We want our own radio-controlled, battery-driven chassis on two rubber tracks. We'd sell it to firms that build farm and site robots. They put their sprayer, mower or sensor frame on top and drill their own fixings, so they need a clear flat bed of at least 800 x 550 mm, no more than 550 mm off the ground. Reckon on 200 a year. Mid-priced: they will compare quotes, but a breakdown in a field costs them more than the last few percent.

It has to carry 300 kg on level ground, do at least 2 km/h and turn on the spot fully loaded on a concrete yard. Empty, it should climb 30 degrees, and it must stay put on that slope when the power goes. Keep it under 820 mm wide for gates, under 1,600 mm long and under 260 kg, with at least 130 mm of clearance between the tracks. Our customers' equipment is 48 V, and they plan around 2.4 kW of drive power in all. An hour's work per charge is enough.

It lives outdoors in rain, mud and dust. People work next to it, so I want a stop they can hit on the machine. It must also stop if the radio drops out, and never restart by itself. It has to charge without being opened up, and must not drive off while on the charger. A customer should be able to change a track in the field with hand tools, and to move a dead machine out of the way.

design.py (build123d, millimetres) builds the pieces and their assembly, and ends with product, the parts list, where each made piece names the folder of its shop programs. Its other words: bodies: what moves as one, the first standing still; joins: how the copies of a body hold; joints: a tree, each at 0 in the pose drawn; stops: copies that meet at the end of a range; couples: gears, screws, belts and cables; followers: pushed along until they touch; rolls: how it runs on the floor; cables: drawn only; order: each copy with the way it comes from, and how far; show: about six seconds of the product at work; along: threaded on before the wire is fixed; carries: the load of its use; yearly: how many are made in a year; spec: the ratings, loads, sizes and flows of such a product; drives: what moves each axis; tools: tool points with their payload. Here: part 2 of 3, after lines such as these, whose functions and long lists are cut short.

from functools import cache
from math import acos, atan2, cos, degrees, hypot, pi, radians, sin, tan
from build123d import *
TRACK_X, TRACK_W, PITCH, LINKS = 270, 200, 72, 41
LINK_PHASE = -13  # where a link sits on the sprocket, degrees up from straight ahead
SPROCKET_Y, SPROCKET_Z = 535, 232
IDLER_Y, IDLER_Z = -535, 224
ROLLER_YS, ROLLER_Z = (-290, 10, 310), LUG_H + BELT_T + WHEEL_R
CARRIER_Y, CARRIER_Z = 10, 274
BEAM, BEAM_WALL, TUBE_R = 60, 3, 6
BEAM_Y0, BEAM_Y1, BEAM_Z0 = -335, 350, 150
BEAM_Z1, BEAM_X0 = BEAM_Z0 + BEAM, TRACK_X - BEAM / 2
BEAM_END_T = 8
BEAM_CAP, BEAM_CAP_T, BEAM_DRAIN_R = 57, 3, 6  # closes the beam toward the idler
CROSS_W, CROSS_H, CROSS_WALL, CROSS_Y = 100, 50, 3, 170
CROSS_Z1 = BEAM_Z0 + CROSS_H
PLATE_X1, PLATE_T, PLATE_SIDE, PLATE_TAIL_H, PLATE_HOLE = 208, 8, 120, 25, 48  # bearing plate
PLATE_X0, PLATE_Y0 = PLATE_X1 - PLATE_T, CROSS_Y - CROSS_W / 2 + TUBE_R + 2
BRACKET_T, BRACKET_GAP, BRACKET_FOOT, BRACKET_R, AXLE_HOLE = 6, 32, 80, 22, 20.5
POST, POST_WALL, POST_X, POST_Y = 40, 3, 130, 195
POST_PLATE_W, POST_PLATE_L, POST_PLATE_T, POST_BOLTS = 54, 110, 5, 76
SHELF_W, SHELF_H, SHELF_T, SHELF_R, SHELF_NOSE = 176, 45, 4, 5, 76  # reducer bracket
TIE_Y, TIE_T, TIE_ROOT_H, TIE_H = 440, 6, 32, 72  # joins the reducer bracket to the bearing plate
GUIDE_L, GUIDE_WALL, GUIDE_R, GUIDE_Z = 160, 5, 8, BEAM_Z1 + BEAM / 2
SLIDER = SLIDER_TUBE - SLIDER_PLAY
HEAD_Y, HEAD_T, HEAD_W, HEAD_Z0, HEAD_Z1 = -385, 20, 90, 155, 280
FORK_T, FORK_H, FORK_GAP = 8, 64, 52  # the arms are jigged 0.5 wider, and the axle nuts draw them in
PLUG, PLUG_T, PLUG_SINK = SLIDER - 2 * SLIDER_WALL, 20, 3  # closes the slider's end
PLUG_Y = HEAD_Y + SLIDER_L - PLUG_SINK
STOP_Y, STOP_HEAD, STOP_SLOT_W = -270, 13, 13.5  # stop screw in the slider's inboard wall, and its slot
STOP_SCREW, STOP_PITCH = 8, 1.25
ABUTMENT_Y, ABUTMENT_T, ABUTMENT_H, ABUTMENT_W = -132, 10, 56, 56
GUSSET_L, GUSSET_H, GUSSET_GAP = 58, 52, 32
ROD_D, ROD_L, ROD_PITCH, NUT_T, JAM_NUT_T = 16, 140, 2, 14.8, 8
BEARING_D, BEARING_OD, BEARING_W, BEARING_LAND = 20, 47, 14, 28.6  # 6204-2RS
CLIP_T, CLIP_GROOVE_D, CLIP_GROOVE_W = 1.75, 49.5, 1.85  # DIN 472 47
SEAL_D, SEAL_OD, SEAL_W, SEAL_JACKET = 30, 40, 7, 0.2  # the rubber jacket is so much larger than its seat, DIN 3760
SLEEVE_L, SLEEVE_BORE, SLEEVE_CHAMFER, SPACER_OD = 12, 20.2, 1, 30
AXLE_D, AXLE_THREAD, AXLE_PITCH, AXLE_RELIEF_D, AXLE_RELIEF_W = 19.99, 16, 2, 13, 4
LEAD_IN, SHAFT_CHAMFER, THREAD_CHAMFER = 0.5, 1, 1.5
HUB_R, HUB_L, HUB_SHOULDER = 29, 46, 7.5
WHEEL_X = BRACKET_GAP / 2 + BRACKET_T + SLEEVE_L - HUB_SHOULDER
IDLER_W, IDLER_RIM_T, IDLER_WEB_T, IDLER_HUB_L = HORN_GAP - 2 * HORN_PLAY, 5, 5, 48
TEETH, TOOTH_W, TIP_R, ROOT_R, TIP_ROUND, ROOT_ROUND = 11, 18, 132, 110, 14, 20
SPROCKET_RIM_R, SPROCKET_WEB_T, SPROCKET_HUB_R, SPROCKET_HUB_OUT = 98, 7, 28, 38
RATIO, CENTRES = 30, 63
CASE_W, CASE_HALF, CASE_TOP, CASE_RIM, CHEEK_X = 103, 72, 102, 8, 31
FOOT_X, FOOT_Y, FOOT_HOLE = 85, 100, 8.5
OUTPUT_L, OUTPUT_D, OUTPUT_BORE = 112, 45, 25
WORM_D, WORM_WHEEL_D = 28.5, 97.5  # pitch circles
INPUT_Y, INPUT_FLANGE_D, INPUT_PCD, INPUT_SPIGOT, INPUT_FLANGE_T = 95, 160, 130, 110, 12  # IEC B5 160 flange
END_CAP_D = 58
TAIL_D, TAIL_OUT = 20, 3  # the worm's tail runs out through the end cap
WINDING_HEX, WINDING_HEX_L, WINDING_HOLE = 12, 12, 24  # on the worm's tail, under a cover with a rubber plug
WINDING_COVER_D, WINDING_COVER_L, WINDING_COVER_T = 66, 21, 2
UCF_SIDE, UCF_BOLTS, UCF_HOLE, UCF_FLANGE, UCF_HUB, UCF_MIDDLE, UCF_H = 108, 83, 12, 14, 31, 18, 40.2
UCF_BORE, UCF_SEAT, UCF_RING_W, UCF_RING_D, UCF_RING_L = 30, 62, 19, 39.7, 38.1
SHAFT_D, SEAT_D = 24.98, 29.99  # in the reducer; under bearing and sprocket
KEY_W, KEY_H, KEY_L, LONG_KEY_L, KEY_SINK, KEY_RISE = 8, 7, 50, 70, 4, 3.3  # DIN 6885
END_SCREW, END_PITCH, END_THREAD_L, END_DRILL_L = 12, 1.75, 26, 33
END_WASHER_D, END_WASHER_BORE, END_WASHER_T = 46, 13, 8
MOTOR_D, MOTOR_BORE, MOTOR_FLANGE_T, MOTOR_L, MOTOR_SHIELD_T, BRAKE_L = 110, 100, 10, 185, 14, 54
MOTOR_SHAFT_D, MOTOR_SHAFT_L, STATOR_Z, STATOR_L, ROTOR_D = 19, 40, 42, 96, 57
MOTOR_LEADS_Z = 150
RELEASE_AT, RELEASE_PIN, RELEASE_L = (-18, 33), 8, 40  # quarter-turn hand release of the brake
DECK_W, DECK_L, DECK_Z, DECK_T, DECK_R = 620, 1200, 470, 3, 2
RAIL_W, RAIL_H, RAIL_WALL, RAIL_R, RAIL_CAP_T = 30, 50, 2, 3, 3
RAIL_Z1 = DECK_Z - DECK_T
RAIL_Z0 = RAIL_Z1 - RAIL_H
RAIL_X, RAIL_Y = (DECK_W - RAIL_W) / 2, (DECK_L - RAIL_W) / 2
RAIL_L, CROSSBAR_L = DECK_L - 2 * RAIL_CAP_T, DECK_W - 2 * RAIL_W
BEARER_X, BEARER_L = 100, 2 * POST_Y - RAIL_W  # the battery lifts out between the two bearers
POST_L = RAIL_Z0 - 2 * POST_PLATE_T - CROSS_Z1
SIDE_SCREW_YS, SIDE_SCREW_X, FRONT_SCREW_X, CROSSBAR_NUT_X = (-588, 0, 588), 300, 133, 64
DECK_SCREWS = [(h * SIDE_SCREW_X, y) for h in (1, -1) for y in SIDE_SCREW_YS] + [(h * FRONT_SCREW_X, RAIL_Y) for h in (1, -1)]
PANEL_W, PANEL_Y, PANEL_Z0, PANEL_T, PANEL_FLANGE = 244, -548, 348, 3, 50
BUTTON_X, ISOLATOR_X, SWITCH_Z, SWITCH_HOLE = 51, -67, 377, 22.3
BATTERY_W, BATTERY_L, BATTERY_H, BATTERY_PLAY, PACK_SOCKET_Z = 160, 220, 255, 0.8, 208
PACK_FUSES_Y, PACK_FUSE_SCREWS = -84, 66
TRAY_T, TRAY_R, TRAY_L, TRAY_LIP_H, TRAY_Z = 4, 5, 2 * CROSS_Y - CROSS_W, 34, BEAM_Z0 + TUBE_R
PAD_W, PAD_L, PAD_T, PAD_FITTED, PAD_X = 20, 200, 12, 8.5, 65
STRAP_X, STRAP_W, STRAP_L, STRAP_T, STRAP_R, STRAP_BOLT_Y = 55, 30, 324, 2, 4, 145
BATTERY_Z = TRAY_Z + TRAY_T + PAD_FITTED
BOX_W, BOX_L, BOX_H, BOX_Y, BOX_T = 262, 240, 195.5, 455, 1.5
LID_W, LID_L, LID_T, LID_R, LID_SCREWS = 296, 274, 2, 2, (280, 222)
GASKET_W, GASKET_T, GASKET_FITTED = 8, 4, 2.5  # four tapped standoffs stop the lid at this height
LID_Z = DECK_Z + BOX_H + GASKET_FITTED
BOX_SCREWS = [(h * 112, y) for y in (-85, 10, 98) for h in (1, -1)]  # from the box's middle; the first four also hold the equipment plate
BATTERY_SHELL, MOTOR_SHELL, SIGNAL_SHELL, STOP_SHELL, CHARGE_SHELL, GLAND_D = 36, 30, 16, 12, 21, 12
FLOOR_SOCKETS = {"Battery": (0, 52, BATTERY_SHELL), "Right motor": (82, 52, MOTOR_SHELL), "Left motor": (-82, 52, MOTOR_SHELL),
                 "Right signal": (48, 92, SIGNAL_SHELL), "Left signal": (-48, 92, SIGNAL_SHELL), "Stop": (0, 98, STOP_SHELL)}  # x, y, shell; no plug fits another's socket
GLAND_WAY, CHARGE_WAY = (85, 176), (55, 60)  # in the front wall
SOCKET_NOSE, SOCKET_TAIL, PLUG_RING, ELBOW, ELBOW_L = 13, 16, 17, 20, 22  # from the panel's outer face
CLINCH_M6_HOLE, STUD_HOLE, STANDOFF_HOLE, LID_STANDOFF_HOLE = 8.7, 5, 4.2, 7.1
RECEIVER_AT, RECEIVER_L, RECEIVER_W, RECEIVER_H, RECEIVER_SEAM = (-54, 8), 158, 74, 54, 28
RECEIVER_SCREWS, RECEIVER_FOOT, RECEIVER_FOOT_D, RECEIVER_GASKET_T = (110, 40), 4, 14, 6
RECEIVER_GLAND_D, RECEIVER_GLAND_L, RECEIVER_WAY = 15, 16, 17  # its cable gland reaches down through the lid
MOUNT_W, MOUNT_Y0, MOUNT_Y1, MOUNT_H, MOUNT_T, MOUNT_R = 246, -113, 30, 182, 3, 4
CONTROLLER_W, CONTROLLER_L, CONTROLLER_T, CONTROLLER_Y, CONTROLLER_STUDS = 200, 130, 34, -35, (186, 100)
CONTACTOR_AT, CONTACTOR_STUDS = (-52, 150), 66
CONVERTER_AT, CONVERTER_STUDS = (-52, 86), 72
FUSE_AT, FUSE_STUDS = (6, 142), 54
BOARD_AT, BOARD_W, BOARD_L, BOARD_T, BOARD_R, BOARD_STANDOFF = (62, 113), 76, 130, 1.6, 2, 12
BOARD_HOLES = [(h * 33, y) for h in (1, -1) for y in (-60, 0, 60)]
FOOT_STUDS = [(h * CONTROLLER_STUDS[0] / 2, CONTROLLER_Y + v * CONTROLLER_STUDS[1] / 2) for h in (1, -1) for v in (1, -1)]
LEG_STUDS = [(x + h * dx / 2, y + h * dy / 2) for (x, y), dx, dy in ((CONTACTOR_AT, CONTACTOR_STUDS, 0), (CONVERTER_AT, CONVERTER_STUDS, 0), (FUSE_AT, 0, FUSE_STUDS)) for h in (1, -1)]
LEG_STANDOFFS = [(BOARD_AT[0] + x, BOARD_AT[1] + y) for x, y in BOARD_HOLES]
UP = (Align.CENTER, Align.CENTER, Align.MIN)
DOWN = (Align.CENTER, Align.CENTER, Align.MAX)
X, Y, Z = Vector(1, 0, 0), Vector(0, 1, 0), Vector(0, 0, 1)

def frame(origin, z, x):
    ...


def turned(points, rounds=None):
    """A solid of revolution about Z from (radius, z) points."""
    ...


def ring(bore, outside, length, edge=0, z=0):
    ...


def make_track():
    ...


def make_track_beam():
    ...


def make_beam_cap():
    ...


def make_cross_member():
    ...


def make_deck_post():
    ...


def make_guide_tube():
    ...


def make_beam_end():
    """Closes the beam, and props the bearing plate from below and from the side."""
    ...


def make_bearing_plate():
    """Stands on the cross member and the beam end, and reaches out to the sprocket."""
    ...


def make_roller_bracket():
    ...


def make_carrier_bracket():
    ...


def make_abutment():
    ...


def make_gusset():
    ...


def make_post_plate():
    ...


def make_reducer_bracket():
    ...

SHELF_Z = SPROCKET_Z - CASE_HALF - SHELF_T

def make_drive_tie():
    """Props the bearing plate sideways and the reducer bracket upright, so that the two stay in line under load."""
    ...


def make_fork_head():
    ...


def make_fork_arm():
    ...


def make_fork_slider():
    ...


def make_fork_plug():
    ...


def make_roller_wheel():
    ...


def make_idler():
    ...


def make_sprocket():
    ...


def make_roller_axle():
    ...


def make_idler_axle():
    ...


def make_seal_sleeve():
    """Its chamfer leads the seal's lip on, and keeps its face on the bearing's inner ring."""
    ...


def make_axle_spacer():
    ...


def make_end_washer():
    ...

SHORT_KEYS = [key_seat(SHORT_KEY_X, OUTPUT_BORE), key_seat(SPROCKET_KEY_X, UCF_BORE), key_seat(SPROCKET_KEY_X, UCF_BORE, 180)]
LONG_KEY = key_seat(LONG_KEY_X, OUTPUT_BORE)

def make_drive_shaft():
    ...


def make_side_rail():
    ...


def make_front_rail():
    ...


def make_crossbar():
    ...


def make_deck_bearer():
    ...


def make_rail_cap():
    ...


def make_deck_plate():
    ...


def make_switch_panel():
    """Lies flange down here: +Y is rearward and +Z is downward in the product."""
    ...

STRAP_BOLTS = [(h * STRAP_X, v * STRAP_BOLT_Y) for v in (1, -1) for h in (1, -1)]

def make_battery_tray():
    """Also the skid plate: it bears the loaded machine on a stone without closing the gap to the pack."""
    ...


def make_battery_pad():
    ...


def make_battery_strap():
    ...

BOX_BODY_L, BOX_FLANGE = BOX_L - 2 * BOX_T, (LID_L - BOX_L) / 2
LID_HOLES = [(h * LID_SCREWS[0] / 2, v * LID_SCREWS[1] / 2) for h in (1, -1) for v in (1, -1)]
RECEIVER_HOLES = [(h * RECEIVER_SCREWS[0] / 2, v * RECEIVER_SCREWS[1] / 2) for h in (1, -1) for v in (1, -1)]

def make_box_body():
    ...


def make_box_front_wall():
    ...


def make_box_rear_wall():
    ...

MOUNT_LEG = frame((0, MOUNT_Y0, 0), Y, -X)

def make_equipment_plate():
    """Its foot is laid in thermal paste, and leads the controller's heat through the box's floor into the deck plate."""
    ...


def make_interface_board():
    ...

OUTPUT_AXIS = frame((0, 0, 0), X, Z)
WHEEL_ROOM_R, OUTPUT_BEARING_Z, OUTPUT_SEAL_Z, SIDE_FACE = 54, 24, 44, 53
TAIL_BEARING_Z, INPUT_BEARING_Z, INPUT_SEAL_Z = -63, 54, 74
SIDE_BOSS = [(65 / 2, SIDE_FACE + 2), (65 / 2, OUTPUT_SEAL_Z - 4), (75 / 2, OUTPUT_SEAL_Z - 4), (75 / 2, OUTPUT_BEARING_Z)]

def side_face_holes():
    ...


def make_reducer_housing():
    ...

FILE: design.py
@cache
def make_reducer_side_cover():
    with BuildPart() as part:
        add(turned([*SIDE_BOSS, (WHEEL_ROOM_R, OUTPUT_BEARING_Z), (WHEEL_ROOM_R, SIDE_FACE), (40, SIDE_FACE), (40, SIDE_FACE + 2)]))
        add(side_face_holes(), mode=Mode.SUBTRACT)
    return part.part


@cache
def make_reducer_flange():
    back, spigot = INPUT_Y - INPUT_FLANGE_T, INPUT_SPIGOT / 2
    with BuildPart() as part:
        add(turned([(26, INPUT_BEARING_Z + 14), (31, INPUT_BEARING_Z + 14), (31, CASE_HALF), (42, CASE_HALF), (50, back), (INPUT_FLANGE_D / 2, back), (INPUT_FLANGE_D / 2, INPUT_Y),
                    (spigot + LEAD_IN, INPUT_Y), (spigot, INPUT_Y - LEAD_IN), (spigot, INPUT_Y - 4), (26, INPUT_Y - 4)]))
        with Locations((0, 0, INPUT_Y)):
            with PolarLocations(INPUT_PCD / 2, 4, 45):
                Hole(8 / 2, INPUT_FLANGE_T)
    return part.part


@cache
def make_reducer_end_cap():
    """Its lip seals on the worm's tail."""
    return make_lip_seal(TAIL_D, END_CAP_D, 7)


@cache
def make_winding_cover():
    """Keeps hands off the worm's tail, which turns with the motor."""
    r, hole, end, t = WINDING_COVER_D / 2, WINDING_HOLE / 2, WINDING_COVER_L, WINDING_COVER_T
    return turned([(r - t, 0), (r, 0), (r, end), (hole, end), (hole, end - t), (r - t, end - t)], {2: 4, 5: 2})


@cache
def make_winding_plug():
    hole = WINDING_HOLE / 2
    return turned([(0, 0), (hole - 2, 0), (hole - 2, -4), (hole, -4), (hole + 1, -2), (hole, -2), (hole, 0), (hole + 3, 0), (hole + 2, 2), (0, 2)])


@cache
def make_worm():
    """The thread is drawn as its pitch cylinder."""
    pitch, bore, mouth, tail = WORM_D / 2 - 0.25, MOTOR_SHAFT_D / 2, INPUT_Y - 4, -CASE_HALF - TAIL_OUT
    with BuildPart() as part:
        add(turned([(0, tail), (TAIL_D / 2, tail), (TAIL_D / 2, TAIL_BEARING_Z), (12.5, TAIL_BEARING_Z), (12.5, TAIL_BEARING_Z + 15), (15, TAIL_BEARING_Z + 15), (15, -42), (10.5, -36), (10.5, -26), (pitch, -24), (pitch, 24), (10.5, 26), (10.5, 36),
                    (20, 46), (20, INPUT_BEARING_Z), (17.5, INPUT_BEARING_Z), (17.5, mouth), (bore + LEAD_IN, mouth), (bore, mouth - LEAD_IN), (bore, 52), (0, 52)]))
        add(Rot(180, 0, 0) * hexagon(WINDING_HEX, WINDING_HEX_L, -tail))  # a ratchet here winds the dead machine along, against the brake
        with Locations((0, 0, 52)):
            Box(bore + 2.8, 6, mouth, align=(Align.MIN, Align.CENTER, Align.MIN), mode=Mode.SUBTRACT)
    return part.part


@cache
def make_worm_wheel():
    """The teeth are drawn as their pitch surface."""
    bore, hub, end, rim = OUTPUT_BORE / 2, OUTPUT_D / 2, OUTPUT_L / 2, WORM_WHEEL_D / 2 + 3
    half = [(rim, 13), (38, 13), (36, 8), (28, 8), (26, OUTPUT_BEARING_Z), (hub, OUTPUT_BEARING_Z), (hub, end), (bore + LEAD_IN, end), (bore, end - LEAD_IN)]
    with BuildPart() as part:
        add(turned([(r, -z) for r, z in half[::-1]] + half))
        Torus(CENTRES, WORM_D / 2 + 0.25, mode=Mode.SUBTRACT)
        Box(bore + KEY_RISE, KEY_W, OUTPUT_L, align=(Align.MIN, Align.CENTER, Align.CENTER), mode=Mode.SUBTRACT)
    return part.part


@cache
def make_unit_bearing(bore, outside, width):
    """A ball bearing inside a bought unit, in one piece."""
    with BuildPart() as part:
        add(ring(bore + 0.06, outside, width, LEAD_IN))
        for z in (0, width - 1):
            add(ring(bore + (outside - bore) * 0.3, outside - (outside - bore) * 0.25, 1, z=z), mode=Mode.SUBTRACT)
    return part.part


@cache
def make_lip_seal(shaft, outside, width, jacket=0):
    """The air side, with its dust lip, lies on z = 0."""
    r, o = shaft / 2, (outside + jacket) / 2
    return turned([(r, 0.4), (r + 0.6, 0), (o - 0.5, 0), (o, 0.7), (o, width - 0.7), (o - 0.5, width), (o - 2, width), (o - 2, 2), (r + 2.4, 2), (r + 2.8, width - 1), (r + 1.5, width - 0.4), (r - 0.3, 0.72 * width), (r + 1.4, 2)])


# ======================================================================== bought: motor with brake
# Origin on the flange face; the body runs along +Z, and +X is upward in the product.
MOTOR_GLANDS = {"motor": (-1, 9), "signals": (1, 7)}  # side, radius
MOTOR_GLAND_X, MOTOR_GLAND_Y, MOTOR_GLAND_Z = MOTOR_D / 2 + 11, 42, MOTOR_LEADS_Z + 17


@cache
def make_motor_case():
    r, bore, shield = MOTOR_D / 2, MOTOR_BORE / 2, MOTOR_L - MOTOR_SHIELD_T
    with BuildPart() as part:
        add(turned([(13, -3), (INPUT_SPIGOT / 2 - LEAD_IN, -3), (INPUT_SPIGOT / 2 - 0.02, -2.5), (INPUT_SPIGOT / 2 - 0.02, 0), (INPUT_FLANGE_D / 2, 0), (INPUT_FLANGE_D / 2, MOTOR_FLANGE_T), (r, MOTOR_FLANGE_T), (r, MOTOR_L),
                    (20, MOTOR_L), (20, shield), (bore, shield), (bore, 10), (29, 10), (29, 17), (23.5, 17), (23.5, 3), (13, 3)]))
        with PolarLocations(INPUT_PCD / 2, 4, 45):
            Cylinder(9 / 2, MOTOR_FLANGE_T, align=UP, mode=Mode.SUBTRACT)
        with Locations((0, 0, 18)):
            with PolarLocations(r, 24, 7.5):  # cooling grooves
                Box(5, 5, MOTOR_LEADS_Z - 24, align=UP, mode=Mode.SUBTRACT)
        with Locations((r - 4, 0, MOTOR_LEADS_Z)):  # terminal box
            Box(28, 60, 34, align=(Align.MIN, Align.CENTER, Align.MIN))
        for side, radius in MOTOR_GLANDS.values():
            with Locations(frame((MOTOR_GLAND_X, 0, MOTOR_GLAND_Z), Y * side, X)):
                Cylinder(radius, MOTOR_GLAND_Y, align=UP)
    return part.part


@cache
def make_motor_stator():
    with BuildPart() as part:
        add(ring(ROTOR_D + 1.2, MOTOR_BORE, STATOR_L, z=STATOR_Z))
        with Locations((0, 0, STATOR_Z)):
            with PolarLocations(ROTOR_D / 2 + 1, 12):  # slot mouths
                Box(5, 2.5, STATOR_L, align=UP, mode=Mode.SUBTRACT)
        for z in (STATOR_Z - 16, STATOR_Z + STATOR_L):  # end windings
            add(ring(ROTOR_D + 10, MOTOR_BORE - 8, 16, 3, z))
    return part.part


@cache
def make_motor_rotor():
    shaft, tip, shield = MOTOR_SHAFT_D / 2 - 0.01, -MOTOR_SHAFT_L, MOTOR_L - MOTOR_SHIELD_T
    with BuildPart() as part:
        add(turned([(0, tip), (shaft - 1, tip), (shaft, tip + 1), (shaft, 0), (10, 0), (10, 17), (13, 17), (13, STATOR_Z), (ROTOR_D / 2, STATOR_Z), (ROTOR_D / 2, STATOR_Z + STATOR_L), (13, STATOR_Z + STATOR_L),
                    (13, shield - 16), (18, shield - 16), (18, shield - 8), (11, shield - 8), (11, shield), (8.5, shield), (8.5, MOTOR_L), (7, MOTOR_L), (7, MOTOR_L + 22), (0, MOTOR_L + 22)]))
        with BuildSketch(Plane(origin=(MOTOR_SHAFT_D / 2 - 3.5, 0, tip / 2 - 1), x_dir=Z, z_dir=X)):
            SlotOverall(32, 6)
        extrude(amount=5, mode=Mode.SUBTRACT)
    return part.part


@cache
def make_hall_board():
    with BuildPart() as part:
        add(ring(44, 84, 1.6, z=-1.6))
        with PolarLocations(23, 3, 0, 180):  # three sensors beside the rotor's magnet ring
            Box(2, 4, 12, align=DOWN)
    return part.part


@cache
def make_brake_magnet():
    """Coil body, springs and pressure plate, on three sleeves."""
    with BuildPart() as part:
        add(ring(31, 103, 6, z=7.1))
        add(ring(31, 103, 29.5, 1, 13.3))
        with PolarLocations(45, 3):
            Cylinder(4.5, 20, align=UP)
    return part.part


@cache
def make_brake_disc():
    return turned([(7, 0.05), (39.5, 0.05), (39.5, 7.05), (15, 7.05), (15, 20), (7, 20)])


@cache
def make_brake_cover():
    r = MOTOR_D / 2
    with BuildPart() as part:
        add(turned([(r - 2, 0), (r, 0), (r, BRAKE_L), (0, BRAKE_L), (0, BRAKE_L - 2), (r - 2, BRAKE_L - 2)], {2: 6, 5: 4}))
        with Locations((*RELEASE_AT, BRAKE_L)):
            Hole(RELEASE_PIN / 2 + 0.05, 2)
    return part.part


@cache
def make_brake_lever():
    """Its cam lifts the pressure plate and rests in a notch at each end; cam and notches are left out."""
    with BuildPart() as part:
        with BuildSketch(Plane.XY.offset(0.5)):
            with Locations((RELEASE_L / 2, 0)):
                SlotCenterToCenter(RELEASE_L, 14)
        extrude(amount=4)
        with Locations((0, 0, 0.5)):
            Cylinder(RELEASE_PIN / 2, 11.5, align=DOWN)
    return part.part


# ======================================================================== bought: bearings, keys, clips
GRUB = 6
UCF_GRUBS = [Rot(0, 0, turn) * frame((SEAT_D / 2 + GRUB, 0, UCF_H - 5), X, Z) for turn in (120, 240)]


@cache
def make_ucf_housing():
    with BuildPart() as part:
        with BuildSketch():
            RectangleRounded(UCF_SIDE, UCF_SIDE, (UCF_SIDE - UCF_BOLTS) / 2)
        extrude(amount=UCF_FLANGE)
        fillet(part.edges().group_by(Axis.Z)[-1], 1.2)
        with Locations((0, 0, UCF_FLANGE)):
            Cone(40, 37.5, UCF_HUB - UCF_FLANGE, align=UP)
        with Locations(frame((0, 0, 23), X, Z)):  # grease nipple
            Cylinder(3.5, 45, align=UP)
            Cylinder(2.2, 49, align=UP)
        with Locations((0, 0, UCF_MIDDLE)):
            Sphere(UCF_SEAT / 2 + 0.05, mode=Mode.SUBTRACT)
        Cylinder(46, 12, mode=Mode.SUBTRACT)
        with GridLocations(UCF_BOLTS, UCF_BOLTS, 2, 2):
            Cylinder(UCF_HOLE / 2, UCF_FLANGE, align=UP, mode=Mode.SUBTRACT)
    return part.part


@cache
def make_ucf_outer_ring():
    with BuildPart() as part:
        with Locations((0, 0, UCF_MIDDLE)):
            Sphere(UCF_SEAT / 2)
            Cylinder(UCF_SEAT, UCF_RING_W, mode=Mode.INTERSECT)
            Cylinder(UCF_RING_D / 2 + 0.05, UCF_RING_W, mode=Mode.SUBTRACT)
    return part.part


@cache
def make_ucf_inner_ring():
    with BuildPart() as part:
        add(ring(UCF_BORE, UCF_RING_D, UCF_RING_L, 0.6, UCF_H - UCF_RING_L))
        with Locations(*UCF_GRUBS):
            Cylinder(GRUB / 2, 2 * GRUB, align=DOWN, mode=Mode.SUBTRACT)
    return part.part


@cache
def make_bearing_inner_ring():
    return ring(BEARING_D, BEARING_LAND, BEARING_W)


@cache
def make_bearing_outer_ring():
    inside, land, r = BEARING_LAND / 2 + 0.05, 19.5, BEARING_OD / 2
    return turned([(inside, 0.3), (land, 0.3), (land, 0), (r - 0.6, 0), (r, 0.6), (r, BEARING_W - 0.6), (r - 0.6, BEARING_W), (land, BEARING_W), (land, BEARING_W - 0.3), (inside, BEARING_W - 0.3)])


@cache
def make_circlip():
    r = CLIP_GROOVE_D / 2
    with BuildPart() as part:
        with BuildSketch():
            Circle(r)
            with Locations((0, -0.9)):
                Circle(r - 3.5, mode=Mode.SUBTRACT)
            with Locations((-6, 4.4 - r), (6, 4.4 - r)):
                Circle(2.8)
                Circle(1.25, mode=Mode.SUBTRACT)
            Rectangle(7.3, 2 * r, align=(Align.CENTER, Align.MAX), mode=Mode.SUBTRACT)
        extrude(amount=CLIP_T)
    return part.part


@cache
def make_key(width, height, length):
    with BuildPart() as part:
        with BuildSketch():
            SlotOverall(length, width)
        extrude(amount=height)
        chamfer(part.edges().group_by(Axis.Z)[0] + part.edges().group_by(Axis.Z)[-1], 0.3)
    return part.part


# ======================================================================== bought: fasteners
FLANGED = {5: (8, 5.4, 11.8), 6: (10, 6.6, 14.2), 8: (13, 8.1, 18), 10: (15, 9.2, 22.3)}  # across flats, height, flange


def hexagon(flats, height, z=0):
    with BuildPart() as part:
        with BuildSketch(Plane.XY.offset(z)):
            RegularPolygon(flats / 2, 6, major_radius=False)
        extrude(amount=height)
        with Locations((0, 0, z)):
            Cone(0.48 * flats + 1.7 * height, 0.48 * flats, height, align=UP, mode=Mode.INTERSECT)
    return part.part


def shank(d, length):
    return turned([(0, 0), (d / 2, 0), (d / 2, 0.6 - length), (d / 2 - 0.6, -length), (0, -length)])


def flanged_head(flats, height, flange):
    with BuildPart() as part:
        add(hexagon(flats, height))
        add(turned([(0, 0), (flange / 2, 0), (flange / 2, 1.1), (flats / 2 - 0.2, 2.2), (0, 2.2)]))
    return part.part


@cache
def make_flange_bolt(d, length):
    with BuildPart() as part:
        add(flanged_head(*FLANGED[d]))
        add(shank(d, length))
    return part.part


@cache
def make_flange_nut(d):
    with BuildPart() as part:
        add(flanged_head(FLANGED[d][0], d, FLANGED[d][2] - 0.3))
        Cylinder(d / 2, d, align=UP, mode=Mode.SUBTRACT)
    return part.part


@cache
def make_nut(d, flats, height, collar=0):
    with BuildPart() as part:
        add(hexagon(flats, height))
        if collar:
            with Locations((0, 0, height)):
                Cone(0.47 * flats, 0.4 * flats, collar, align=UP)
        Cylinder(d / 2, height + collar, align=UP, mode=Mode.SUBTRACT)
    return part.part


@cache
def make_cap_screw(d, length, head, key):
    with BuildPart() as part:
        Cylinder(head / 2, d, align=UP)
        chamfer(part.edges().group_by(Axis.Z)[-1], d / 10)
        add(shank(d, length))
        with BuildSketch(Plane.XY.offset(d)):
            RegularPolygon(key / 2, 6, major_radius=False)
        extrude(amount=-0.55 * d, mode=Mode.SUBTRACT)
    return part.part


@cache
def make_pan_screw(d, length, head, height):
    with BuildPart() as part:
        Cylinder(head / 2, height, align=UP)
        fillet(part.edges().group_by(Axis.Z)[-1], height / 2)
        add(shank(d, length))
        with Locations((0, 0, height)):
            Box(d, d / 5, height, mode=Mode.SUBTRACT)
            Box(d / 5, d, height, mode=Mode.SUBTRACT)
    return part.part


@cache
def make_grub_screw():
    with BuildPart() as part:
        add(shank(GRUB, GRUB))
        with BuildSketch():
            RegularPolygon(GRUB / 4, 6, major_radius=False)
        extrude(amount=-2.3, mode=Mode.SUBTRACT)
    return part.part


@cache
def make_axle_washer():
    return ring(17, 30, 3)


@cache
def make_tension_rod():
    return shank(ROD_D, ROD_L)


@cache
def make_rivet_nut(wall):
    """As set: its neck has folded to a collar behind the wall."""
    back = -wall - 1.7
    return turned([(3.3, 0), (4.97, 0), (4.47, -0.5), (4.47, -wall), (6, -wall), (6, back), (4.47, back), (4.47, -10.6), (4.07, -11), (3, -11), (3, -4), (3.3, -4)])


@cache
def make_clinch_nut(d, hole, outside, height):
    return turned([(d / 2, -0.9), (hole / 2, -0.9), (hole / 2, 0), (outside / 2, 0), (outside / 2, height), (d / 2, height)])


@cache
def make_stud():
    return turned([(0, 0), (STUD_HOLE / 2, 0), (STUD_HOLE / 2, 14.4), (STUD_HOLE / 2 - 0.6, 15), (0, 15)])


@cache
def make_standoff(d, hole, length):
    return ring(d, hole, length)


CLIP_BORES, CLIP_WALL, CLIP_REACH, CLIP_LEGS = {1: 15, -1: 22}, 2.8, 10, 2.2  # P-clips on the right and on the left


@cache
def make_cable_clip(bore):
    """Band and lining in one, simplified. The screw is at the origin, and the cables run along Y."""
    reach, rise = bore / 2 + CLIP_REACH, bore / 2 + CLIP_WALL
    with BuildPart() as part:
        with BuildSketch(Plane.XZ):
            with Locations((-reach, rise)):
                Circle(rise - 0.01)
            with Locations((-reach, 0)):
                Rectangle(reach + 7.5, CLIP_LEGS, align=(Align.MIN, Align.MIN))
            with Locations((-reach, rise)):
                Circle(bore / 2, mode=Mode.SUBTRACT)
        extrude(amount=7.5, both=True)
        Cylinder(3.2, CLIP_LEGS, align=UP, mode=Mode.SUBTRACT)
    return part.part


# ======================================================================== bought: electrics
@cache
def make_stop_body():
    with BuildPart() as part:
        Cylinder(29.5 / 2, 11, align=UP)
        fillet(part.edges().group_by(Axis.Z)[-1], 1.2)
        Cylinder(11, 13, align=DOWN)
        with Locations((0, 0, 11)):
            Hole(9.15, 6)
    return part.part


@cache
def make_stop_head():
    return turned([(0, 10), (9, 10), (9, 20), (20, 20), (20, 39), (0, 39)], {3: 1.5, 4: 9.5})


@cache
def make_panel_nut():
    with BuildPart() as part:
        add(ring(22, 29, 6, z=-PANEL_T - 6))
        with PolarLocations(14.5, 12):
            Cylinder(1.4, 20, mode=Mode.SUBTRACT)
    return part.part


@cache
def make_stop_contacts():
    with BuildPart() as part:
        with Locations((0, 0, -13)):
            Box(29.5, 29.5, 6, align=DOWN)
        with BuildSketch(Plane.XY.offset(-19)):  # sealing boot over both contact blocks
            RectangleRounded(26, 40, 4)
        extrude(amount=-30)
        with Locations((0, 10, -49)):  # cable gland
            Cylinder(5, 10, align=DOWN)
    return part.part


KNOB_Z, KNOB_SEAT, KNOB_FACE, KNOB_SQUARE = 9.5, 14, 16, 7  # the knob sits on the spindle's square


@cache
def make_isolator_body():
    """Goes in from behind the panel; its nut is in front."""
    with BuildPart() as part:
        with Locations((0, 0, -PANEL_T)):
            Cylinder(24, 36, align=DOWN)
            Cylinder(11, 12, align=UP)
        with Locations((-13, 0, -PANEL_T - 36), (13, 0, -PANEL_T - 36)):  # M8 studs under boots
            Cylinder(8, 14, align=DOWN)
        add(turned([(0, -20.1), (15.1, -20.1), (15.1, -10.9), (5.05, -10.9), (5.05, 9), (0, 9)]), mode=Mode.SUBTRACT)
    return part.part


@cache
def make_isolator_spindle():
    with BuildPart() as part:
        add(turned([(0, -20), (15, -20), (15, -11), (5, -11), (5, KNOB_Z), (0, KNOB_Z)]))
        with Locations((0, 0, KNOB_Z)):
            Box(KNOB_SQUARE, KNOB_SQUARE, KNOB_SEAT - KNOB_Z, align=UP)
        with Locations((0, 0, KNOB_SEAT)):
            Hole(3 / 2, 9)
    return part.part


@cache
def make_isolator_knob():
    with BuildPart() as part:
        add(turned([(0, KNOB_Z), (19, KNOB_Z), (18, KNOB_FACE), (0, KNOB_FACE)]))
        with BuildSketch(Plane.XY.offset(KNOB_FACE)):
            SlotOverall(35, 11, rotation=90)
        extrude(amount=13, taper=4)
        Box(KNOB_SQUARE + 0.1, KNOB_SQUARE + 0.1, KNOB_SEAT, align=UP, mode=Mode.SUBTRACT)
        with Locations((0, 0, KNOB_FACE + 13)):
            CounterBoreHole(3.4 / 2, 6.5 / 2, 13)
    return part.part


PACK_SOCKET = frame((0, BATTERY_L / 2, PACK_SOCKET_Z), Y, -X)
PACK_INSERTS = [Pos(h * PACK_FUSE_SCREWS / 2, PACK_FUSES_Y, BATTERY_H) for h in (1, -1)]


@cache
def make_battery():
    with BuildPart() as part:
        Box(BATTERY_W, BATTERY_L, BATTERY_H, align=UP)
        fillet(part.edges(), 5)
        with BuildSketch(Plane.YZ):  # carrying handle
            with Locations((0, BATTERY_H)):
                RectangleRounded(124, 72, 14)
                RectangleRounded(100, 52, 6, mode=Mode.SUBTRACT)
        extrude(amount=11, both=True)
        with Locations(PACK_SOCKET):
            add(make_socket(BATTERY_SHELL))
        with Locations(*PACK_INSERTS):
            Hole(4 / 2, 9)
    return part.part


@cache
def make_pack_fuses():
    """Main fuse and charging fuse under one sealed cover, screwed on the pack's terminals."""
    with BuildPart() as part:
        with BuildSketch():
            SlotOverall(PACK_FUSE_SCREWS + 12, 16)
            with GridLocations(PACK_FUSE_SCREWS, 0, 2, 1):
                Circle(4.5 / 2, mode=Mode.SUBTRACT)
        extrude(amount=4)
        with BuildSketch():
            RectangleRounded(PACK_FUSE_SCREWS - 12, 36, 4)
        extrude(amount=26, taper=2)
    return part.part


@cache
def make_fuse_holder():
    with BuildPart() as part:
        with BuildSketch():
            SlotOverall(FUSE_STUDS + 14, 14, rotation=90)
            with GridLocations(0, FUSE_STUDS, 1, 2):
                Circle(5.5 / 2, mode=Mode.SUBTRACT)
        extrude(amount=4)
        with BuildSketch(Plane.XY.offset(4)):
            RectangleRounded(14, FUSE_STUDS - 18, 2)
        extrude(amount=22)
    return part.part


CONTROLLER_SOCKETS = {"right motor": (70, 9, 11), "left motor": (-70, 9, 11), "plus": (18, 31, 8), "minus": (-14, 25, 8),
                      "right signal": (44, 49, 6), "left signal": (-44, 49, 6), "commands": (-30, -9, 8)}  # x, y, radius


@cache
def make_controller():
    with BuildPart() as part:
        with BuildSketch():
            RectangleRounded(CONTROLLER_W, CONTROLLER_L, 4)
            with GridLocations(*CONTROLLER_STUDS, 2, 2):
                Circle(5.5 / 2, mode=Mode.SUBTRACT)
        extrude(amount=4)
        with BuildSketch(Plane.XY.offset(4)):
            RectangleRounded(CONTROLLER_W - 28, CONTROLLER_L, 4)
        extrude(amount=CONTROLLER_T - 4)
        for x, y, radius in CONTROLLER_SOCKETS.values():
            with Locations((x, y, CONTROLLER_T)):
                Cylinder(radius, 8, align=UP)
    return part.part


@cache
def make_contactor():
    with BuildPart() as part:
        with BuildSketch():
            SlotOverall(CONTACTOR_STUDS + 14, 28)
            with GridLocations(CONTACTOR_STUDS, 0, 2, 1):
                Circle(5.5 / 2, mode=Mode.SUBTRACT)
        extrude(amount=4)
        Cylinder(24, 58, align=UP)
        with Locations((-12, 0, 58), (12, 0, 58)):
            Cylinder(8, 14, align=UP)
    return part.part


@cache
def make_converter():
    with BuildPart() as part:
        with BuildSketch():
            RectangleRounded(CONVERTER_STUDS + 14, 30, 4)
            with GridLocations(CONVERTER_STUDS, 0, 2, 1):
                Circle(5.5 / 2, mode=Mode.SUBTRACT)
        extrude(amount=4)
        Box(56, 56, 26, align=UP)
        with Locations((0, 0, 26)):
            with GridLocations(8, 0, 7, 1):
                Box(2, 56, 6, align=UP)
    return part.part


@cache
def make_socket(d):
    """Sealed panel socket with its gasket; the panel's outer face lies on z = 0. Contacts and keyway are left out."""
    r = d / 2
    return turned([(0, -SOCKET_TAIL), (r - 2, -SOCKET_TAIL), (r - 2, -10), (r, -10), (r, 0), (r + 3, 0), (r + 3, 3), (r, 3), (r, SOCKET_NOSE - LEAD_IN), (r - LEAD_IN, SOCKET_NOSE), (0, SOCKET_NOSE)])


@cache
def make_socket_nut(d):
    return make_nut(d, d + 5, 4)


@cache
def make_screw_cap(d):
    r = d / 2
    with BuildPart() as part:
        add(turned([(r, 4), (r + 2.3, 4), (r + 2.3, PLUG_RING), (0, PLUG_RING), (0, SOCKET_NOSE), (r, SOCKET_NOSE)]))
        with PolarLocations(r + 2.7, 12):  # flutes for the fingers
            Cylinder(1.2, PLUG_RING, align=UP, mode=Mode.SUBTRACT)
    return part.part


def plug_length(d):
    return PLUG_RING + d


@cache
def make_straight_plug(d):
    r, end = d / 2, plug_length(d)
    with BuildPart() as part:
        add(make_screw_cap(d))
        add(turned([(0, PLUG_RING), (r + 0.5, PLUG_RING), (r + 0.5, end - 10), (r - 0.5, end - 10), (r - 1.5, end), (0, end)]))  # body and cable clamp
    return part.part


def elbow(z):
    """Stands on the face at z; the lead leaves toward -X."""
    with BuildPart() as part:
        with Locations((0, 0, z)):
            Box(11, 11, ELBOW + 4.5 - z, align=UP)
        with Locations(frame((0, 0, ELBOW), -X, Y)):
            Cylinder(4, ELBOW_L, align=UP)
    return part.part


@cache
def make_interlock_plug():
    """Caps the charge socket and closes its pilot contact: the machine drives only while this is in, and the charger is not."""
    with BuildPart() as part:
        add(make_screw_cap(CHARGE_SHELL))
        add(elbow(PLUG_RING))
    return part.part


@cache
def make_elbow_gland():
    with BuildPart() as part:
        add(make_socket(GLAND_D))
        add(elbow(SOCKET_NOSE))
    return part.part


@cache
def make_receiver_base():
    with BuildPart() as part:
        with BuildSketch(Plane.XY.offset(RECEIVER_FOOT)):
            RectangleRounded(RECEIVER_L - 6, RECEIVER_W - 6, 7)
        extrude(amount=RECEIVER_SEAM - RECEIVER_FOOT)
        with BuildSketch(Plane.XY.offset(RECEIVER_SEAM)):
            RectangleRounded(RECEIVER_L, RECEIVER_W, 9)
        extrude(amount=-5)
        with BuildSketch(Plane.XY.offset(RECEIVER_FOOT + 3)):
            RectangleRounded(RECEIVER_L - 12, RECEIVER_W - 12, 4)
        extrude(amount=RECEIVER_SEAM, mode=Mode.SUBTRACT)
        with Locations(*RECEIVER_HOLES):  # feet with M4 inserts
            Cylinder(RECEIVER_FOOT_D / 2, 14, align=UP)
            Cylinder(2, 10, align=UP, mode=Mode.SUBTRACT)
        with Locations((0, 0, RECEIVER_FOOT - RECEIVER_GLAND_L)):  # cable gland
            Cylinder(RECEIVER_GLAND_D / 2, RECEIVER_GLAND_L, align=UP)
            Cylinder(7 / 2, RECEIVER_SEAM, align=UP, mode=Mode.SUBTRACT)
        with Locations(frame((RECEIVER_L / 2 - 3, -14, 13), X, Y)):  # stub aerial
            Cylinder(6, 6, align=UP)
            Cylinder(4, 44, align=UP)
    return part.part

@cache
def make_receiver_cover():
    height = RECEIVER_H - RECEIVER_SEAM
    with BuildPart() as part:
        with BuildSketch():
            RectangleRounded(RECEIVER_L, RECEIVER_W, 9)
        extrude(amount=height, taper=3)
        fillet(part.edges().group_by(Axis.Z)[-1], 4)
        with BuildSketch():
            RectangleRounded(RECEIVER_L - 12, RECEIVER_W - 12, 20)
        extrude(amount=height - 3, mode=Mode.SUBTRACT)
        with Locations((0, 0, height)):
            with GridLocations(RECEIVER_L - 14, RECEIVER_W - 14, 2, 2):  # sunk corner screws
                Cylinder(7, 22, mode=Mode.SUBTRACT)
                with Locations((0, 0, -11)):
                    Cylinder(3.5, 2.5, align=UP)
            Box(RECEIVER_L - 50, RECEIVER_W - 24, 1, mode=Mode.SUBTRACT)  # recess for the rating label
    return part.part


@cache
def make_receiver_board():
    with BuildPart() as part:
        Box(RECEIVER_L - 30, RECEIVER_W - 18, 1.6, align=UP)
        with Locations((-12, 0, 1.6)):
            with GridLocations(22, 30, 4, 2):  # output relays
                Box(19, 15, 15, align=UP)
    return part.part


# ======================================================================== where each copy stands
SIDES = {"right": Location(), "left": Rot(0, 0, 180)}
HANDS = (1, -1)


def both(*places):
    """The right side's copies, then the left side's."""
    return [side * p for side in SIDES.values() for p in places]


def upright(x, y, z, along=Y):
    """A plate that stands lengthwise, its thickness toward +x."""
    return frame((x, y, z), X, along)


def lengthwise(x, y, z):
    """A tube or plate whose own Z points forward and whose own Y points up."""
    return frame((x, y, z), Y, -X)


def pair(gap, thickness):
    return (TRACK_X + gap / 2, TRACK_X - gap / 2 - thickness)


STATIONS = [*((y, ROLLER_Z) for y in ROLLER_YS), (CARRIER_Y, CARRIER_Z)]
WHEELS = both(*[frame((TRACK_X + h * WHEEL_X, y, z), X * h, Z) for y, z in STATIONS for h in HANDS])
IDLERS = both(frame((TRACK_X, IDLER_Y, IDLER_Z), X, Z))
IDLER_ENDS = [p * turn for p in IDLERS for turn in (Location(), Rot(180, 0, 0))]
SHOULDERS = [p * Pos(0, 0, HUB_SHOULDER) for p in WHEELS] + [p * Pos(0, 0, -BEARING_W) for p in IDLERS]
BEARINGS = [p * Pos(0, 0, k * BEARING_W) for p in SHOULDERS for k in (0, 1)]
HUB_ENDS = [p * Pos(0, 0, HUB_L) for p in WHEELS] + [p * Pos(0, 0, IDLER_HUB_L / 2) for p in IDLERS]
AXLE_ENDS = [p * Pos(0, 0, HUB_SHOULDER + 2 * BEARING_W + SLEEVE_L) for p in WHEELS] + [p * Pos(0, 0, FORK_GAP / 2 + FORK_T) for p in IDLER_ENDS]
RODS = both(frame((TRACK_X, 0, GUIDE_Z), Y, X))
REDUCERS = both(Pos(0, SPROCKET_Y, SPROCKET_Z) * Rot(0, 0, 180))
OUTPUTS = [p * OUTPUT_AXIS for p in REDUCERS]
WORMS = [p * frame((0, 0, CENTRES), Y, Z) for p in REDUCERS]
MOTORS = [p * Pos(0, 0, INPUT_Y) for p in WORMS]
RELEASES = [p * Pos(*RELEASE_AT, MOTOR_L + BRAKE_L) for p in MOTORS]
SHAFTS = both(frame((0, SPROCKET_Y, SPROCKET_Z), X, Y) * Rot(0, 0, LINK_PHASE + 360 / TEETH))
SHAFT_ENDS = [p * Pos(0, 0, -OUTPUT_L / 2) for p in SHAFTS]
UNITS = both(frame((PLATE_X1, SPROCKET_Y, SPROCKET_Z), X, Z))
UNIT_BOLTS = [p * Pos(h * UCF_BOLTS / 2, v * UCF_BOLTS / 2) for p in UNITS for h in HANDS for v in HANDS]
FEET = [p * Pos(h * FOOT_X / 2, v * FOOT_Y / 2, -CASE_HALF) for p in REDUCERS for h in HANDS for v in HANDS]
POSTS = both(Pos(POST_X, POST_Y, 0), Pos(POST_X, -POST_Y, 0))
POST_JOINTS = [p * Pos(0, v * POST_BOLTS / 2, RAIL_Z0) for p in POSTS for v in HANDS]
UNDER = Rot(180, 0, 0)
BAR_YS = (POST_Y, -POST_Y, -RAIL_Y)
CLIP_SCREW_X = {POST_Y: CROSSBAR_NUT_X, -POST_Y: CROSSBAR_NUT_X, 0: BEARER_X}  # by y
BAR_NUTS = [Pos(h * x, y, RAIL_Z0) * Rot(0, 0, 90 + 90 * h) * UNDER for y, x in (*CLIP_SCREW_X.items(), (-RAIL_Y, CROSSBAR_NUT_X)) for h in HANDS]
STRAP_NUTS = [Pos(x, y, CROSS_Z1) for x, y in STRAP_BOLTS]
BUTTON, ISOLATOR = [frame((x, PANEL_Y, SWITCH_Z), -Y, X) for x in (BUTTON_X, ISOLATOR_X)]
BOX = Pos(0, BOX_Y, DECK_Z)
MOUNT = BOX * Pos(0, 0, BOX_T)
LID = Pos(0, BOX_Y, LID_Z)
RECEIVER = LID * Pos(*RECEIVER_AT, LID_T)
LEG = MOUNT * MOUNT_LEG
CONTROLLER = MOUNT * Pos(0, CONTROLLER_Y, MOUNT_T)
CONTACTOR, CONVERTER, FUSE = [LEG * Pos(*at, MOUNT_T) for at in (CONTACTOR_AT, CONVERTER_AT, FUSE_AT)]
BOARD = LEG * Pos(*BOARD_AT, BOARD_STANDOFF)
STUDS = [MOUNT * Pos(x, y) for x, y in FOOT_STUDS] + [LEG * Pos(x, y) for x, y in LEG_STUDS]
GLAND, CHARGE = [BOX * lengthwise(x, BOX_L / 2, z) for x, z in (GLAND_WAY, CHARGE_WAY)]
FLOOR = {name: BOX * Pos(x, y) * UNDER for name, (x, y, _) in FLOOR_SOCKETS.items()}
BEHIND_SHEET = Pos(0, 0, -BOX_T) * UNDER
BATTERY = Pos(0, 0, BATTERY_Z)


def lifted(places, z):
    return [p * Pos(0, 0, z) for p in places]


if __name__ == "__main__":
    assembly = Compound(children=[
        *[p * make_track_beam() for p in both(lengthwise(TRACK_X, BEAM_Y0, BEAM_Z0 + BEAM / 2))],  # Track beam
        *[p * make_cross_member() for p in both(upright(-BEAM_X0, CROSS_Y, BEAM_Z0 + CROSS_H / 2))],  # Cross member
        *[p * make_beam_end() for p in both(frame((TRACK_X, BEAM_Y1 + BEAM_END_T, BEAM_Z0 + BEAM / 2), -Y, X))],  # Beam end
        *[p * make_beam_cap() for p in both(lengthwise(TRACK_X, BEAM_Y0 - BEAM_CAP_T, BEAM_Z0 + BEAM / 2))],  # Beam cap
        *[p * make_bearing_plate() for p in both(upright(PLATE_X0, SPROCKET_Y, SPROCKET_Z))],  # Bearing plate
        *[p * make_guide_tube() for p in both(lengthwise(TRACK_X, BEAM_Y0, GUIDE_Z))],  # Guide tube
        *[p * make_abutment() for p in both(lengthwise(TRACK_X, ABUTMENT_Y, BEAM_Z1))],  # Abutment
        *[p * make_gusset() for p in both(*[upright(x, ABUTMENT_Y + ABUTMENT_T, BEAM_Z1) for x in pair(GUSSET_GAP, BRACKET_T)])],  # Gusset
        *[p * make_roller_bracket() for p in both(*[upright(x, y, ROLLER_Z, -Y) for y in ROLLER_YS for x in pair(BRACKET_GAP, BRACKET_T)])],  # Roller bracket
        *[p * make_carrier_bracket() for p in both(*[upright(x, CARRIER_Y, CARRIER_Z) for x in pair(BRACKET_GAP, BRACKET_T)])],  # Carrier bracket
        *[p * make_reducer_bracket() for p in both(Pos(0, CROSS_Y + CROSS_W / 2, SHELF_Z))],  # Reducer bracket
        *[p * make_drive_tie() for p in both(frame((SHELF_W / 2, TIE_Y + TIE_T / 2, CROSS_Z1), -Y, X))],  # Drive tie
        *[p * make_deck_post() for p in lifted(POSTS, CROSS_Z1)],  # Deck post
        *[p * make_post_plate() for p in lifted(POSTS, CROSS_Z1 + POST_L) + lifted(POSTS, RAIL_Z0 - POST_PLATE_T)],  # Post plate
        *[p * make_fork_head() for p in both(lengthwise(TRACK_X, HEAD_Y - HEAD_T, (HEAD_Z0 + HEAD_Z1) / 2))],  # Fork head
        *[p * make_fork_arm() for p in both(*[upright(x, IDLER_Y, IDLER_Z) for x in pair(FORK_GAP, FORK_T)])],  # Fork arm
        *[p * make_fork_slider() for p in both(lengthwise(TRACK_X, HEAD_Y, GUIDE_Z))],  # Fork slider
        *[p * make_fork_plug() for p in both(lengthwise(TRACK_X, PLUG_Y - PLUG_T, GUIDE_Z))],  # Fork plug
        *[p * make_tension_rod() for p in lifted(RODS, PLUG_Y - PLUG_T + ROD_L)],  # Tension rod
        *[p * make_nut(ROD_D, 24, NUT_T) for p in lifted(RODS, ABUTMENT_Y - NUT_T)],  # Tension nut
        *[p * make_nut(ROD_D, 24, JAM_NUT_T) for p in lifted(RODS, PLUG_Y) + lifted(RODS, ABUTMENT_Y - NUT_T - JAM_NUT_T)],  # Jam nut
        *[p * make_cap_screw(STOP_SCREW, 10, STOP_HEAD, 6) for p in both(frame((TRACK_X - SLIDER / 2, STOP_Y, GUIDE_Z), -X, Z))],  # Stop screw
        *[p * make_roller_wheel() for p in WHEELS],  # Roller wheel
        *[p * make_idler() for p in IDLERS],  # Idler
        *[p * make_bearing_outer_ring() for p in BEARINGS],  # Bearing outer ring
        *[p * make_bearing_inner_ring() for p in BEARINGS],  # Bearing inner ring
        *[p * make_circlip() for p in lifted(SHOULDERS, 2 * BEARING_W)],  # Circlip
        *[p * make_lip_seal(SEAL_D, SEAL_OD, SEAL_W, SEAL_JACKET) for p in WHEELS + lifted(IDLERS, -IDLER_HUB_L / 2)],  # Wheel seal
        *[p * UNDER * make_lip_seal(SEAL_D, BEARING_OD, SEAL_W, SEAL_JACKET) for p in HUB_ENDS],  # Outer seal
        *[p * make_roller_axle() for p in lifted(WHEELS[::2], -WHEEL_X)],  # Roller axle
        *[p * make_idler_axle() for p in IDLERS],  # Idler axle
        *[p * make_axle_spacer() for p in lifted(WHEELS[::2], -WHEEL_X - BRACKET_GAP / 2)],  # Axle spacer
        *[p * Pos(0, 0, z) * make_seal_sleeve() for p in SHOULDERS for z in (-SLEEVE_L, 2 * BEARING_W)],  # Seal sleeve
        *[p * make_axle_washer() for p in AXLE_ENDS],  # Axle washer
        *[p * make_nut(AXLE_THREAD, 24, NUT_T, 4.8) for p in lifted(AXLE_ENDS, 3)],  # Axle nut
        *[p * make_track() for p in both(Pos(TRACK_X, 0, 0))],  # Track
        *[p * make_reducer_housing() for p in REDUCERS],  # Reducer housing
        *[p * make_reducer_side_cover() for p in OUTPUTS],  # Reducer side cover
        *[p * make_reducer_flange() for p in WORMS],  # Reducer flange
        *[p * make_reducer_end_cap() for p in lifted(WORMS, -CASE_HALF)],  # Reducer end cap
        *[p * UNDER * make_winding_cover() for p in lifted(WORMS, -CASE_HALF)],  # Winding cover
        *[p * UNDER * make_winding_plug() for p in lifted(WORMS, -CASE_HALF - WINDING_COVER_L)],  # Winding plug
        *[p * make_worm() for p in WORMS],  # Worm
        *[p * make_worm_wheel() for p in SHAFTS],  # Worm wheel
        *[p * turn * Pos(0, 0, OUTPUT_BEARING_Z) * make_unit_bearing(OUTPUT_D, 75, 16) for p in OUTPUTS for turn in (Location(), UNDER)],  # Output bearing
        *[p * turn * Pos(0, 0, -OUTPUT_SEAL_Z - 8) * make_lip_seal(OUTPUT_D, 65, 8) for p in OUTPUTS for turn in (Location(), UNDER)],  # Output seal
        *[p * make_unit_bearing(25, 52, 15) for p in lifted(WORMS, TAIL_BEARING_Z)],  # Worm tail bearing
        *[p * make_unit_bearing(35, 62, 14) for p in lifted(WORMS, INPUT_BEARING_Z)],  # Worm input bearing
        *[p * UNDER * make_lip_seal(35, 52, 7) for p in lifted(WORMS, INPUT_SEAL_Z + 7)],  # Input seal
        *[p * make_motor_case() for p in MOTORS],  # Motor case
        *[p * make_motor_stator() for p in MOTORS],  # Motor stator
        *[p * make_motor_rotor() for p in MOTORS],  # Motor rotor
        *[p * make_unit_bearing(20, 47, 14) for p in lifted(MOTORS, 3)],  # Motor front bearing
        *[p * make_unit_bearing(17, 40, 12) for p in lifted(MOTORS, MOTOR_L - MOTOR_SHIELD_T)],  # Motor rear bearing
        *[p * make_hall_board() for p in lifted(MOTORS, MOTOR_L - MOTOR_SHIELD_T)],  # Hall board
        *[p * make_brake_magnet() for p in lifted(MOTORS, MOTOR_L)],  # Brake magnet
        *[p * make_brake_disc() for p in lifted(MOTORS, MOTOR_L)],  # Brake disc
        *[p * make_brake_cover() for p in lifted(MOTORS, MOTOR_L)],  # Brake cover
        *[p * make_brake_lever() for p in RELEASES],  # Brake lever
        *[p * frame((MOTOR_SHAFT_D / 2 - 3.5, 0, -MOTOR_SHAFT_L / 2 - 1), X, Z) * make_key(6, 6, 32) for p in MOTORS],  # Motor key
        *[p * Rot(0, 0, a) * Pos(INPUT_PCD / 2, 0, MOTOR_FLANGE_T) * make_cap_screw(8, 20, 13, 6) for p in MOTORS for a in range(45, 360, 90)],  # Motor screw
        *[p * UNDER * make_flange_bolt(8, 25) for p in lifted(FEET, -SHELF_T)],  # Reducer bolt
        *[p * Rot(0, 0, 30) * make_nut(8, 13, 6.8, 2.4) for p in lifted(FEET, CASE_RIM)],  # Reducer nut
        *[p * make_ucf_housing() for p in UNITS],  # Bearing unit housing
        *[p * make_ucf_outer_ring() for p in UNITS],  # Bearing unit outer ring
        *[p * make_ucf_inner_ring() for p in UNITS],  # Bearing unit inner ring
        *[p * g * make_grub_screw() for p in UNITS for g in UCF_GRUBS],  # Grub screw
        *[p * make_flange_bolt(10, 35) for p in lifted(UNIT_BOLTS, UCF_FLANGE)],  # Bearing unit bolt
        *[p * UNDER * make_flange_nut(10) for p in lifted(UNIT_BOLTS, -PLATE_T)],  # Bearing unit nut
        *[p * make_drive_shaft() for p in SHAFT_ENDS],  # Drive shaft
        *[p * seat * make_key(KEY_W, KEY_H, KEY_L) for p in SHAFT_ENDS for seat in SHORT_KEYS],  # Shaft key
        *[p * LONG_KEY * make_key(KEY_W, KEY_H, LONG_KEY_L) for p in SHAFT_ENDS],  # Long key
        *[p * make_sprocket() for p in lifted(SHAFTS, TRACK_X)],  # Sprocket
        *[p * make_end_washer() for p in lifted(SHAFTS, TRACK_X + SPROCKET_HUB_OUT)],  # End washer
        *[p * make_cap_screw(END_SCREW, 30, 18, 10) for p in lifted(SHAFTS, TRACK_X + SPROCKET_HUB_OUT + END_WASHER_T)],  # End screw
        Pos(0, 0, TRAY_Z) * make_battery_tray(),  # Battery tray-1
        *[Pos(h * PAD_X, 0, TRAY_Z + TRAY_T) * make_battery_pad() for h in HANDS],  # Battery pad
        BATTERY * make_battery(),  # Battery-1
        *[BATTERY * Pos(h * STRAP_X, 0, BATTERY_H) * make_battery_strap() for h in HANDS],  # Battery strap
        BATTERY * Pos(0, PACK_FUSES_Y, BATTERY_H) * make_pack_fuses(),  # Main fuse-1
        *[BATTERY * p * make_pan_screw(4, 10, 8, 3.1) for p in lifted(PACK_INSERTS, 4)],  # Fuse screw
        BATTERY * PACK_SOCKET * make_straight_plug(BATTERY_SHELL),  # Pack plug-1
        *[p * make_side_rail() for p in both(lengthwise(RAIL_X, -RAIL_L / 2, RAIL_Z0 + RAIL_H / 2))],  # Side rail
        upright(-CROSSBAR_L / 2, RAIL_Y, RAIL_Z0 + RAIL_H / 2) * make_front_rail(),  # Front rail-1
        *[upright(-CROSSBAR_L / 2, y, RAIL_Z0 + RAIL_H / 2, -Y) * make_crossbar() for y in BAR_YS],  # Crossbar
        *[p * make_deck_bearer() for p in both(lengthwise(BEARER_X, -BEARER_L / 2, RAIL_Z0 + RAIL_H / 2))],  # Deck bearer
        *[p * make_rail_cap() for p in both(*[lengthwise(h * RAIL_X, RAIL_L / 2, RAIL_Z0 + RAIL_H / 2) for h in HANDS])],  # Rail cap
        *[p * make_flange_bolt(8, 20) for p in POST_JOINTS],  # Post bolt
        *[p * UNDER * make_flange_nut(8) for p in lifted(POST_JOINTS, -2 * POST_PLATE_T)],  # Post nut
        *[p * make_rivet_nut(RAIL_WALL) for p in [Pos(x, y, RAIL_Z1) for x, y in DECK_SCREWS] + BAR_NUTS],  # Deck rivet nut
        *[p * make_rivet_nut(CROSS_WALL) for p in STRAP_NUTS],  # Chassis rivet nut
        *[p * make_cable_clip(CLIP_BORES[1]) for p in BAR_NUTS[0:6:2]],  # Signal clip
        *[p * make_cable_clip(CLIP_BORES[-1]) for p in BAR_NUTS[1:6:2]],  # Power clip
        Pos(0, PANEL_Y, RAIL_Z0) * UNDER * make_switch_panel(),  # Switch panel-1
        Pos(0, 0, RAIL_Z1) * make_deck_plate(),  # Deck plate-1
        *[Pos(x, y, DECK_Z) * make_flange_bolt(6, 16) for x, y in DECK_SCREWS],  # Deck screw
        *[p * make_flange_bolt(6, 16) for p in lifted(BAR_NUTS[:6], CLIP_LEGS) + lifted(BAR_NUTS[6:], PANEL_T)],  # Fitting screw
        *[p * make_flange_bolt(6, 16) for p in lifted(STRAP_NUTS, STRAP_T)],  # Strap screw
        BUTTON * make_stop_body(),  # Stop button body-1
        BUTTON * make_stop_head(),  # Stop button head-1
        BUTTON * make_panel_nut(),  # Stop button nut-1
        BUTTON * make_stop_contacts(),  # Stop button contacts-1
        ISOLATOR * make_isolator_body(),  # Isolator body-1
        ISOLATOR * make_isolator_spindle(),  # Isolator spindle-1
        ISOLATOR * make_isolator_knob(),  # Isolator knob-1
        ISOLATOR * Pos(0, 0, KNOB_FACE) * make_pan_screw(3, 8, 5.6, 2.4),  # Knob screw-1
        ISOLATOR * make_nut(22, 27, 5),  # Isolator nut-1
        BOX * make_box_body(),  # Box body-1
        BOX * lengthwise(0, BOX_BODY_L / 2, 0) * make_box_front_wall(),  # Box front wall-1
        BOX * Rot(0, 0, 180) * lengthwise(0, BOX_BODY_L / 2, 0) * make_box_rear_wall(),  # Box rear wall-1
        *[BOX * Pos(x, y, -DECK_T) * UNDER * make_clinch_nut(6, CLINCH_M6_HOLE, 11, 4) for x, y in BOX_SCREWS],  # Deck clinch nut
        *[MOUNT * Pos(x, y, MOUNT_T if y < MOUNT_Y1 else 0) * make_flange_bolt(6, 12) for x, y in BOX_SCREWS],  # Box screw
        FLOOR["Battery"] * make_socket(BATTERY_SHELL),  # Battery socket-1
        FLOOR["Battery"] * BEHIND_SHEET * make_socket_nut(BATTERY_SHELL),  # Battery socket nut-1
        FLOOR["Battery"] * make_straight_plug(BATTERY_SHELL),  # Battery plug-1
        FLOOR["Right motor"] * make_socket(MOTOR_SHELL),  # Right motor socket-1
        FLOOR["Right motor"] * BEHIND_SHEET * make_socket_nut(MOTOR_SHELL),  # Right motor socket nut-1
        FLOOR["Right motor"] * make_straight_plug(MOTOR_SHELL),  # Right motor plug-1
        FLOOR["Left motor"] * make_socket(MOTOR_SHELL),  # Left motor socket-1
        FLOOR["Left motor"] * BEHIND_SHEET * make_socket_nut(MOTOR_SHELL),  # Left motor socket nut-1
        FLOOR["Left motor"] * make_straight_plug(MOTOR_SHELL),  # Left motor plug-1
        FLOOR["Right signal"] * make_socket(SIGNAL_SHELL),  # Right signal socket-1
        FLOOR["Right signal"] * BEHIND_SHEET * make_socket_nut(SIGNAL_SHELL),  # Right signal socket nut-1
        FLOOR["Right signal"] * make_straight_plug(SIGNAL_SHELL),  # Right signal plug-1
        FLOOR["Left signal"] * make_socket(SIGNAL_SHELL),  # Left signal socket-1
        FLOOR["Left signal"] * BEHIND_SHEET * make_socket_nut(SIGNAL_SHELL),  # Left signal socket nut-1
        FLOOR["Left signal"] * make_straight_plug(SIGNAL_SHELL),  # Left signal plug-1
        FLOOR["Stop"] * make_socket(STOP_SHELL),  # Stop socket-1
        FLOOR["Stop"] * BEHIND_SHEET * make_socket_nut(STOP_SHELL),  # Stop socket nut-1
        FLOOR["Stop"] * make_straight_plug(STOP_SHELL),  # Stop plug-1
        CHARGE * make_socket(CHARGE_SHELL),  # Charge socket-1
        CHARGE * BEHIND_SHEET * make_socket_nut(CHARGE_SHELL),  # Charge socket nut-1
        CHARGE * make_interlock_plug(),  # Charge plug-1
        GLAND * make_elbow_gland(),  # Interlock gland-1
        GLAND * BEHIND_SHEET * make_socket_nut(GLAND_D),  # Interlock gland nut-1
        MOUNT * make_equipment_plate(),  # Equipment plate-1
        *[p * make_stud() for p in STUDS],  # Stud
        *[p * make_nut(5, 8, 4.7, 1.5) for p in lifted(STUDS, MOUNT_T + 4)],  # Stud nut
        *[LEG * Pos(x, y) * make_standoff(3, STANDOFF_HOLE, BOARD_STANDOFF) for x, y in LEG_STANDOFFS],  # Standoff
        CONTROLLER * make_controller(),  # Controller-1
        CONTACTOR * make_contactor(),  # Contactor-1
        CONVERTER * make_converter(),  # Converter-1
        FUSE * make_fuse_holder(),  # Control fuse-1
        BOARD * make_interface_board(),  # Interface board-1
        *[BOARD * Pos(x, y, BOARD_T) * make_pan_screw(3, 8, 5.6, 2.4) for x, y in BOARD_HOLES],  # Board screw
        *[BOX * Pos(x, y, BOX_H - BOX_T) * make_standoff(5, LID_STANDOFF_HOLE, BOX_T + GASKET_FITTED) for x, y in LID_HOLES],  # Lid standoff
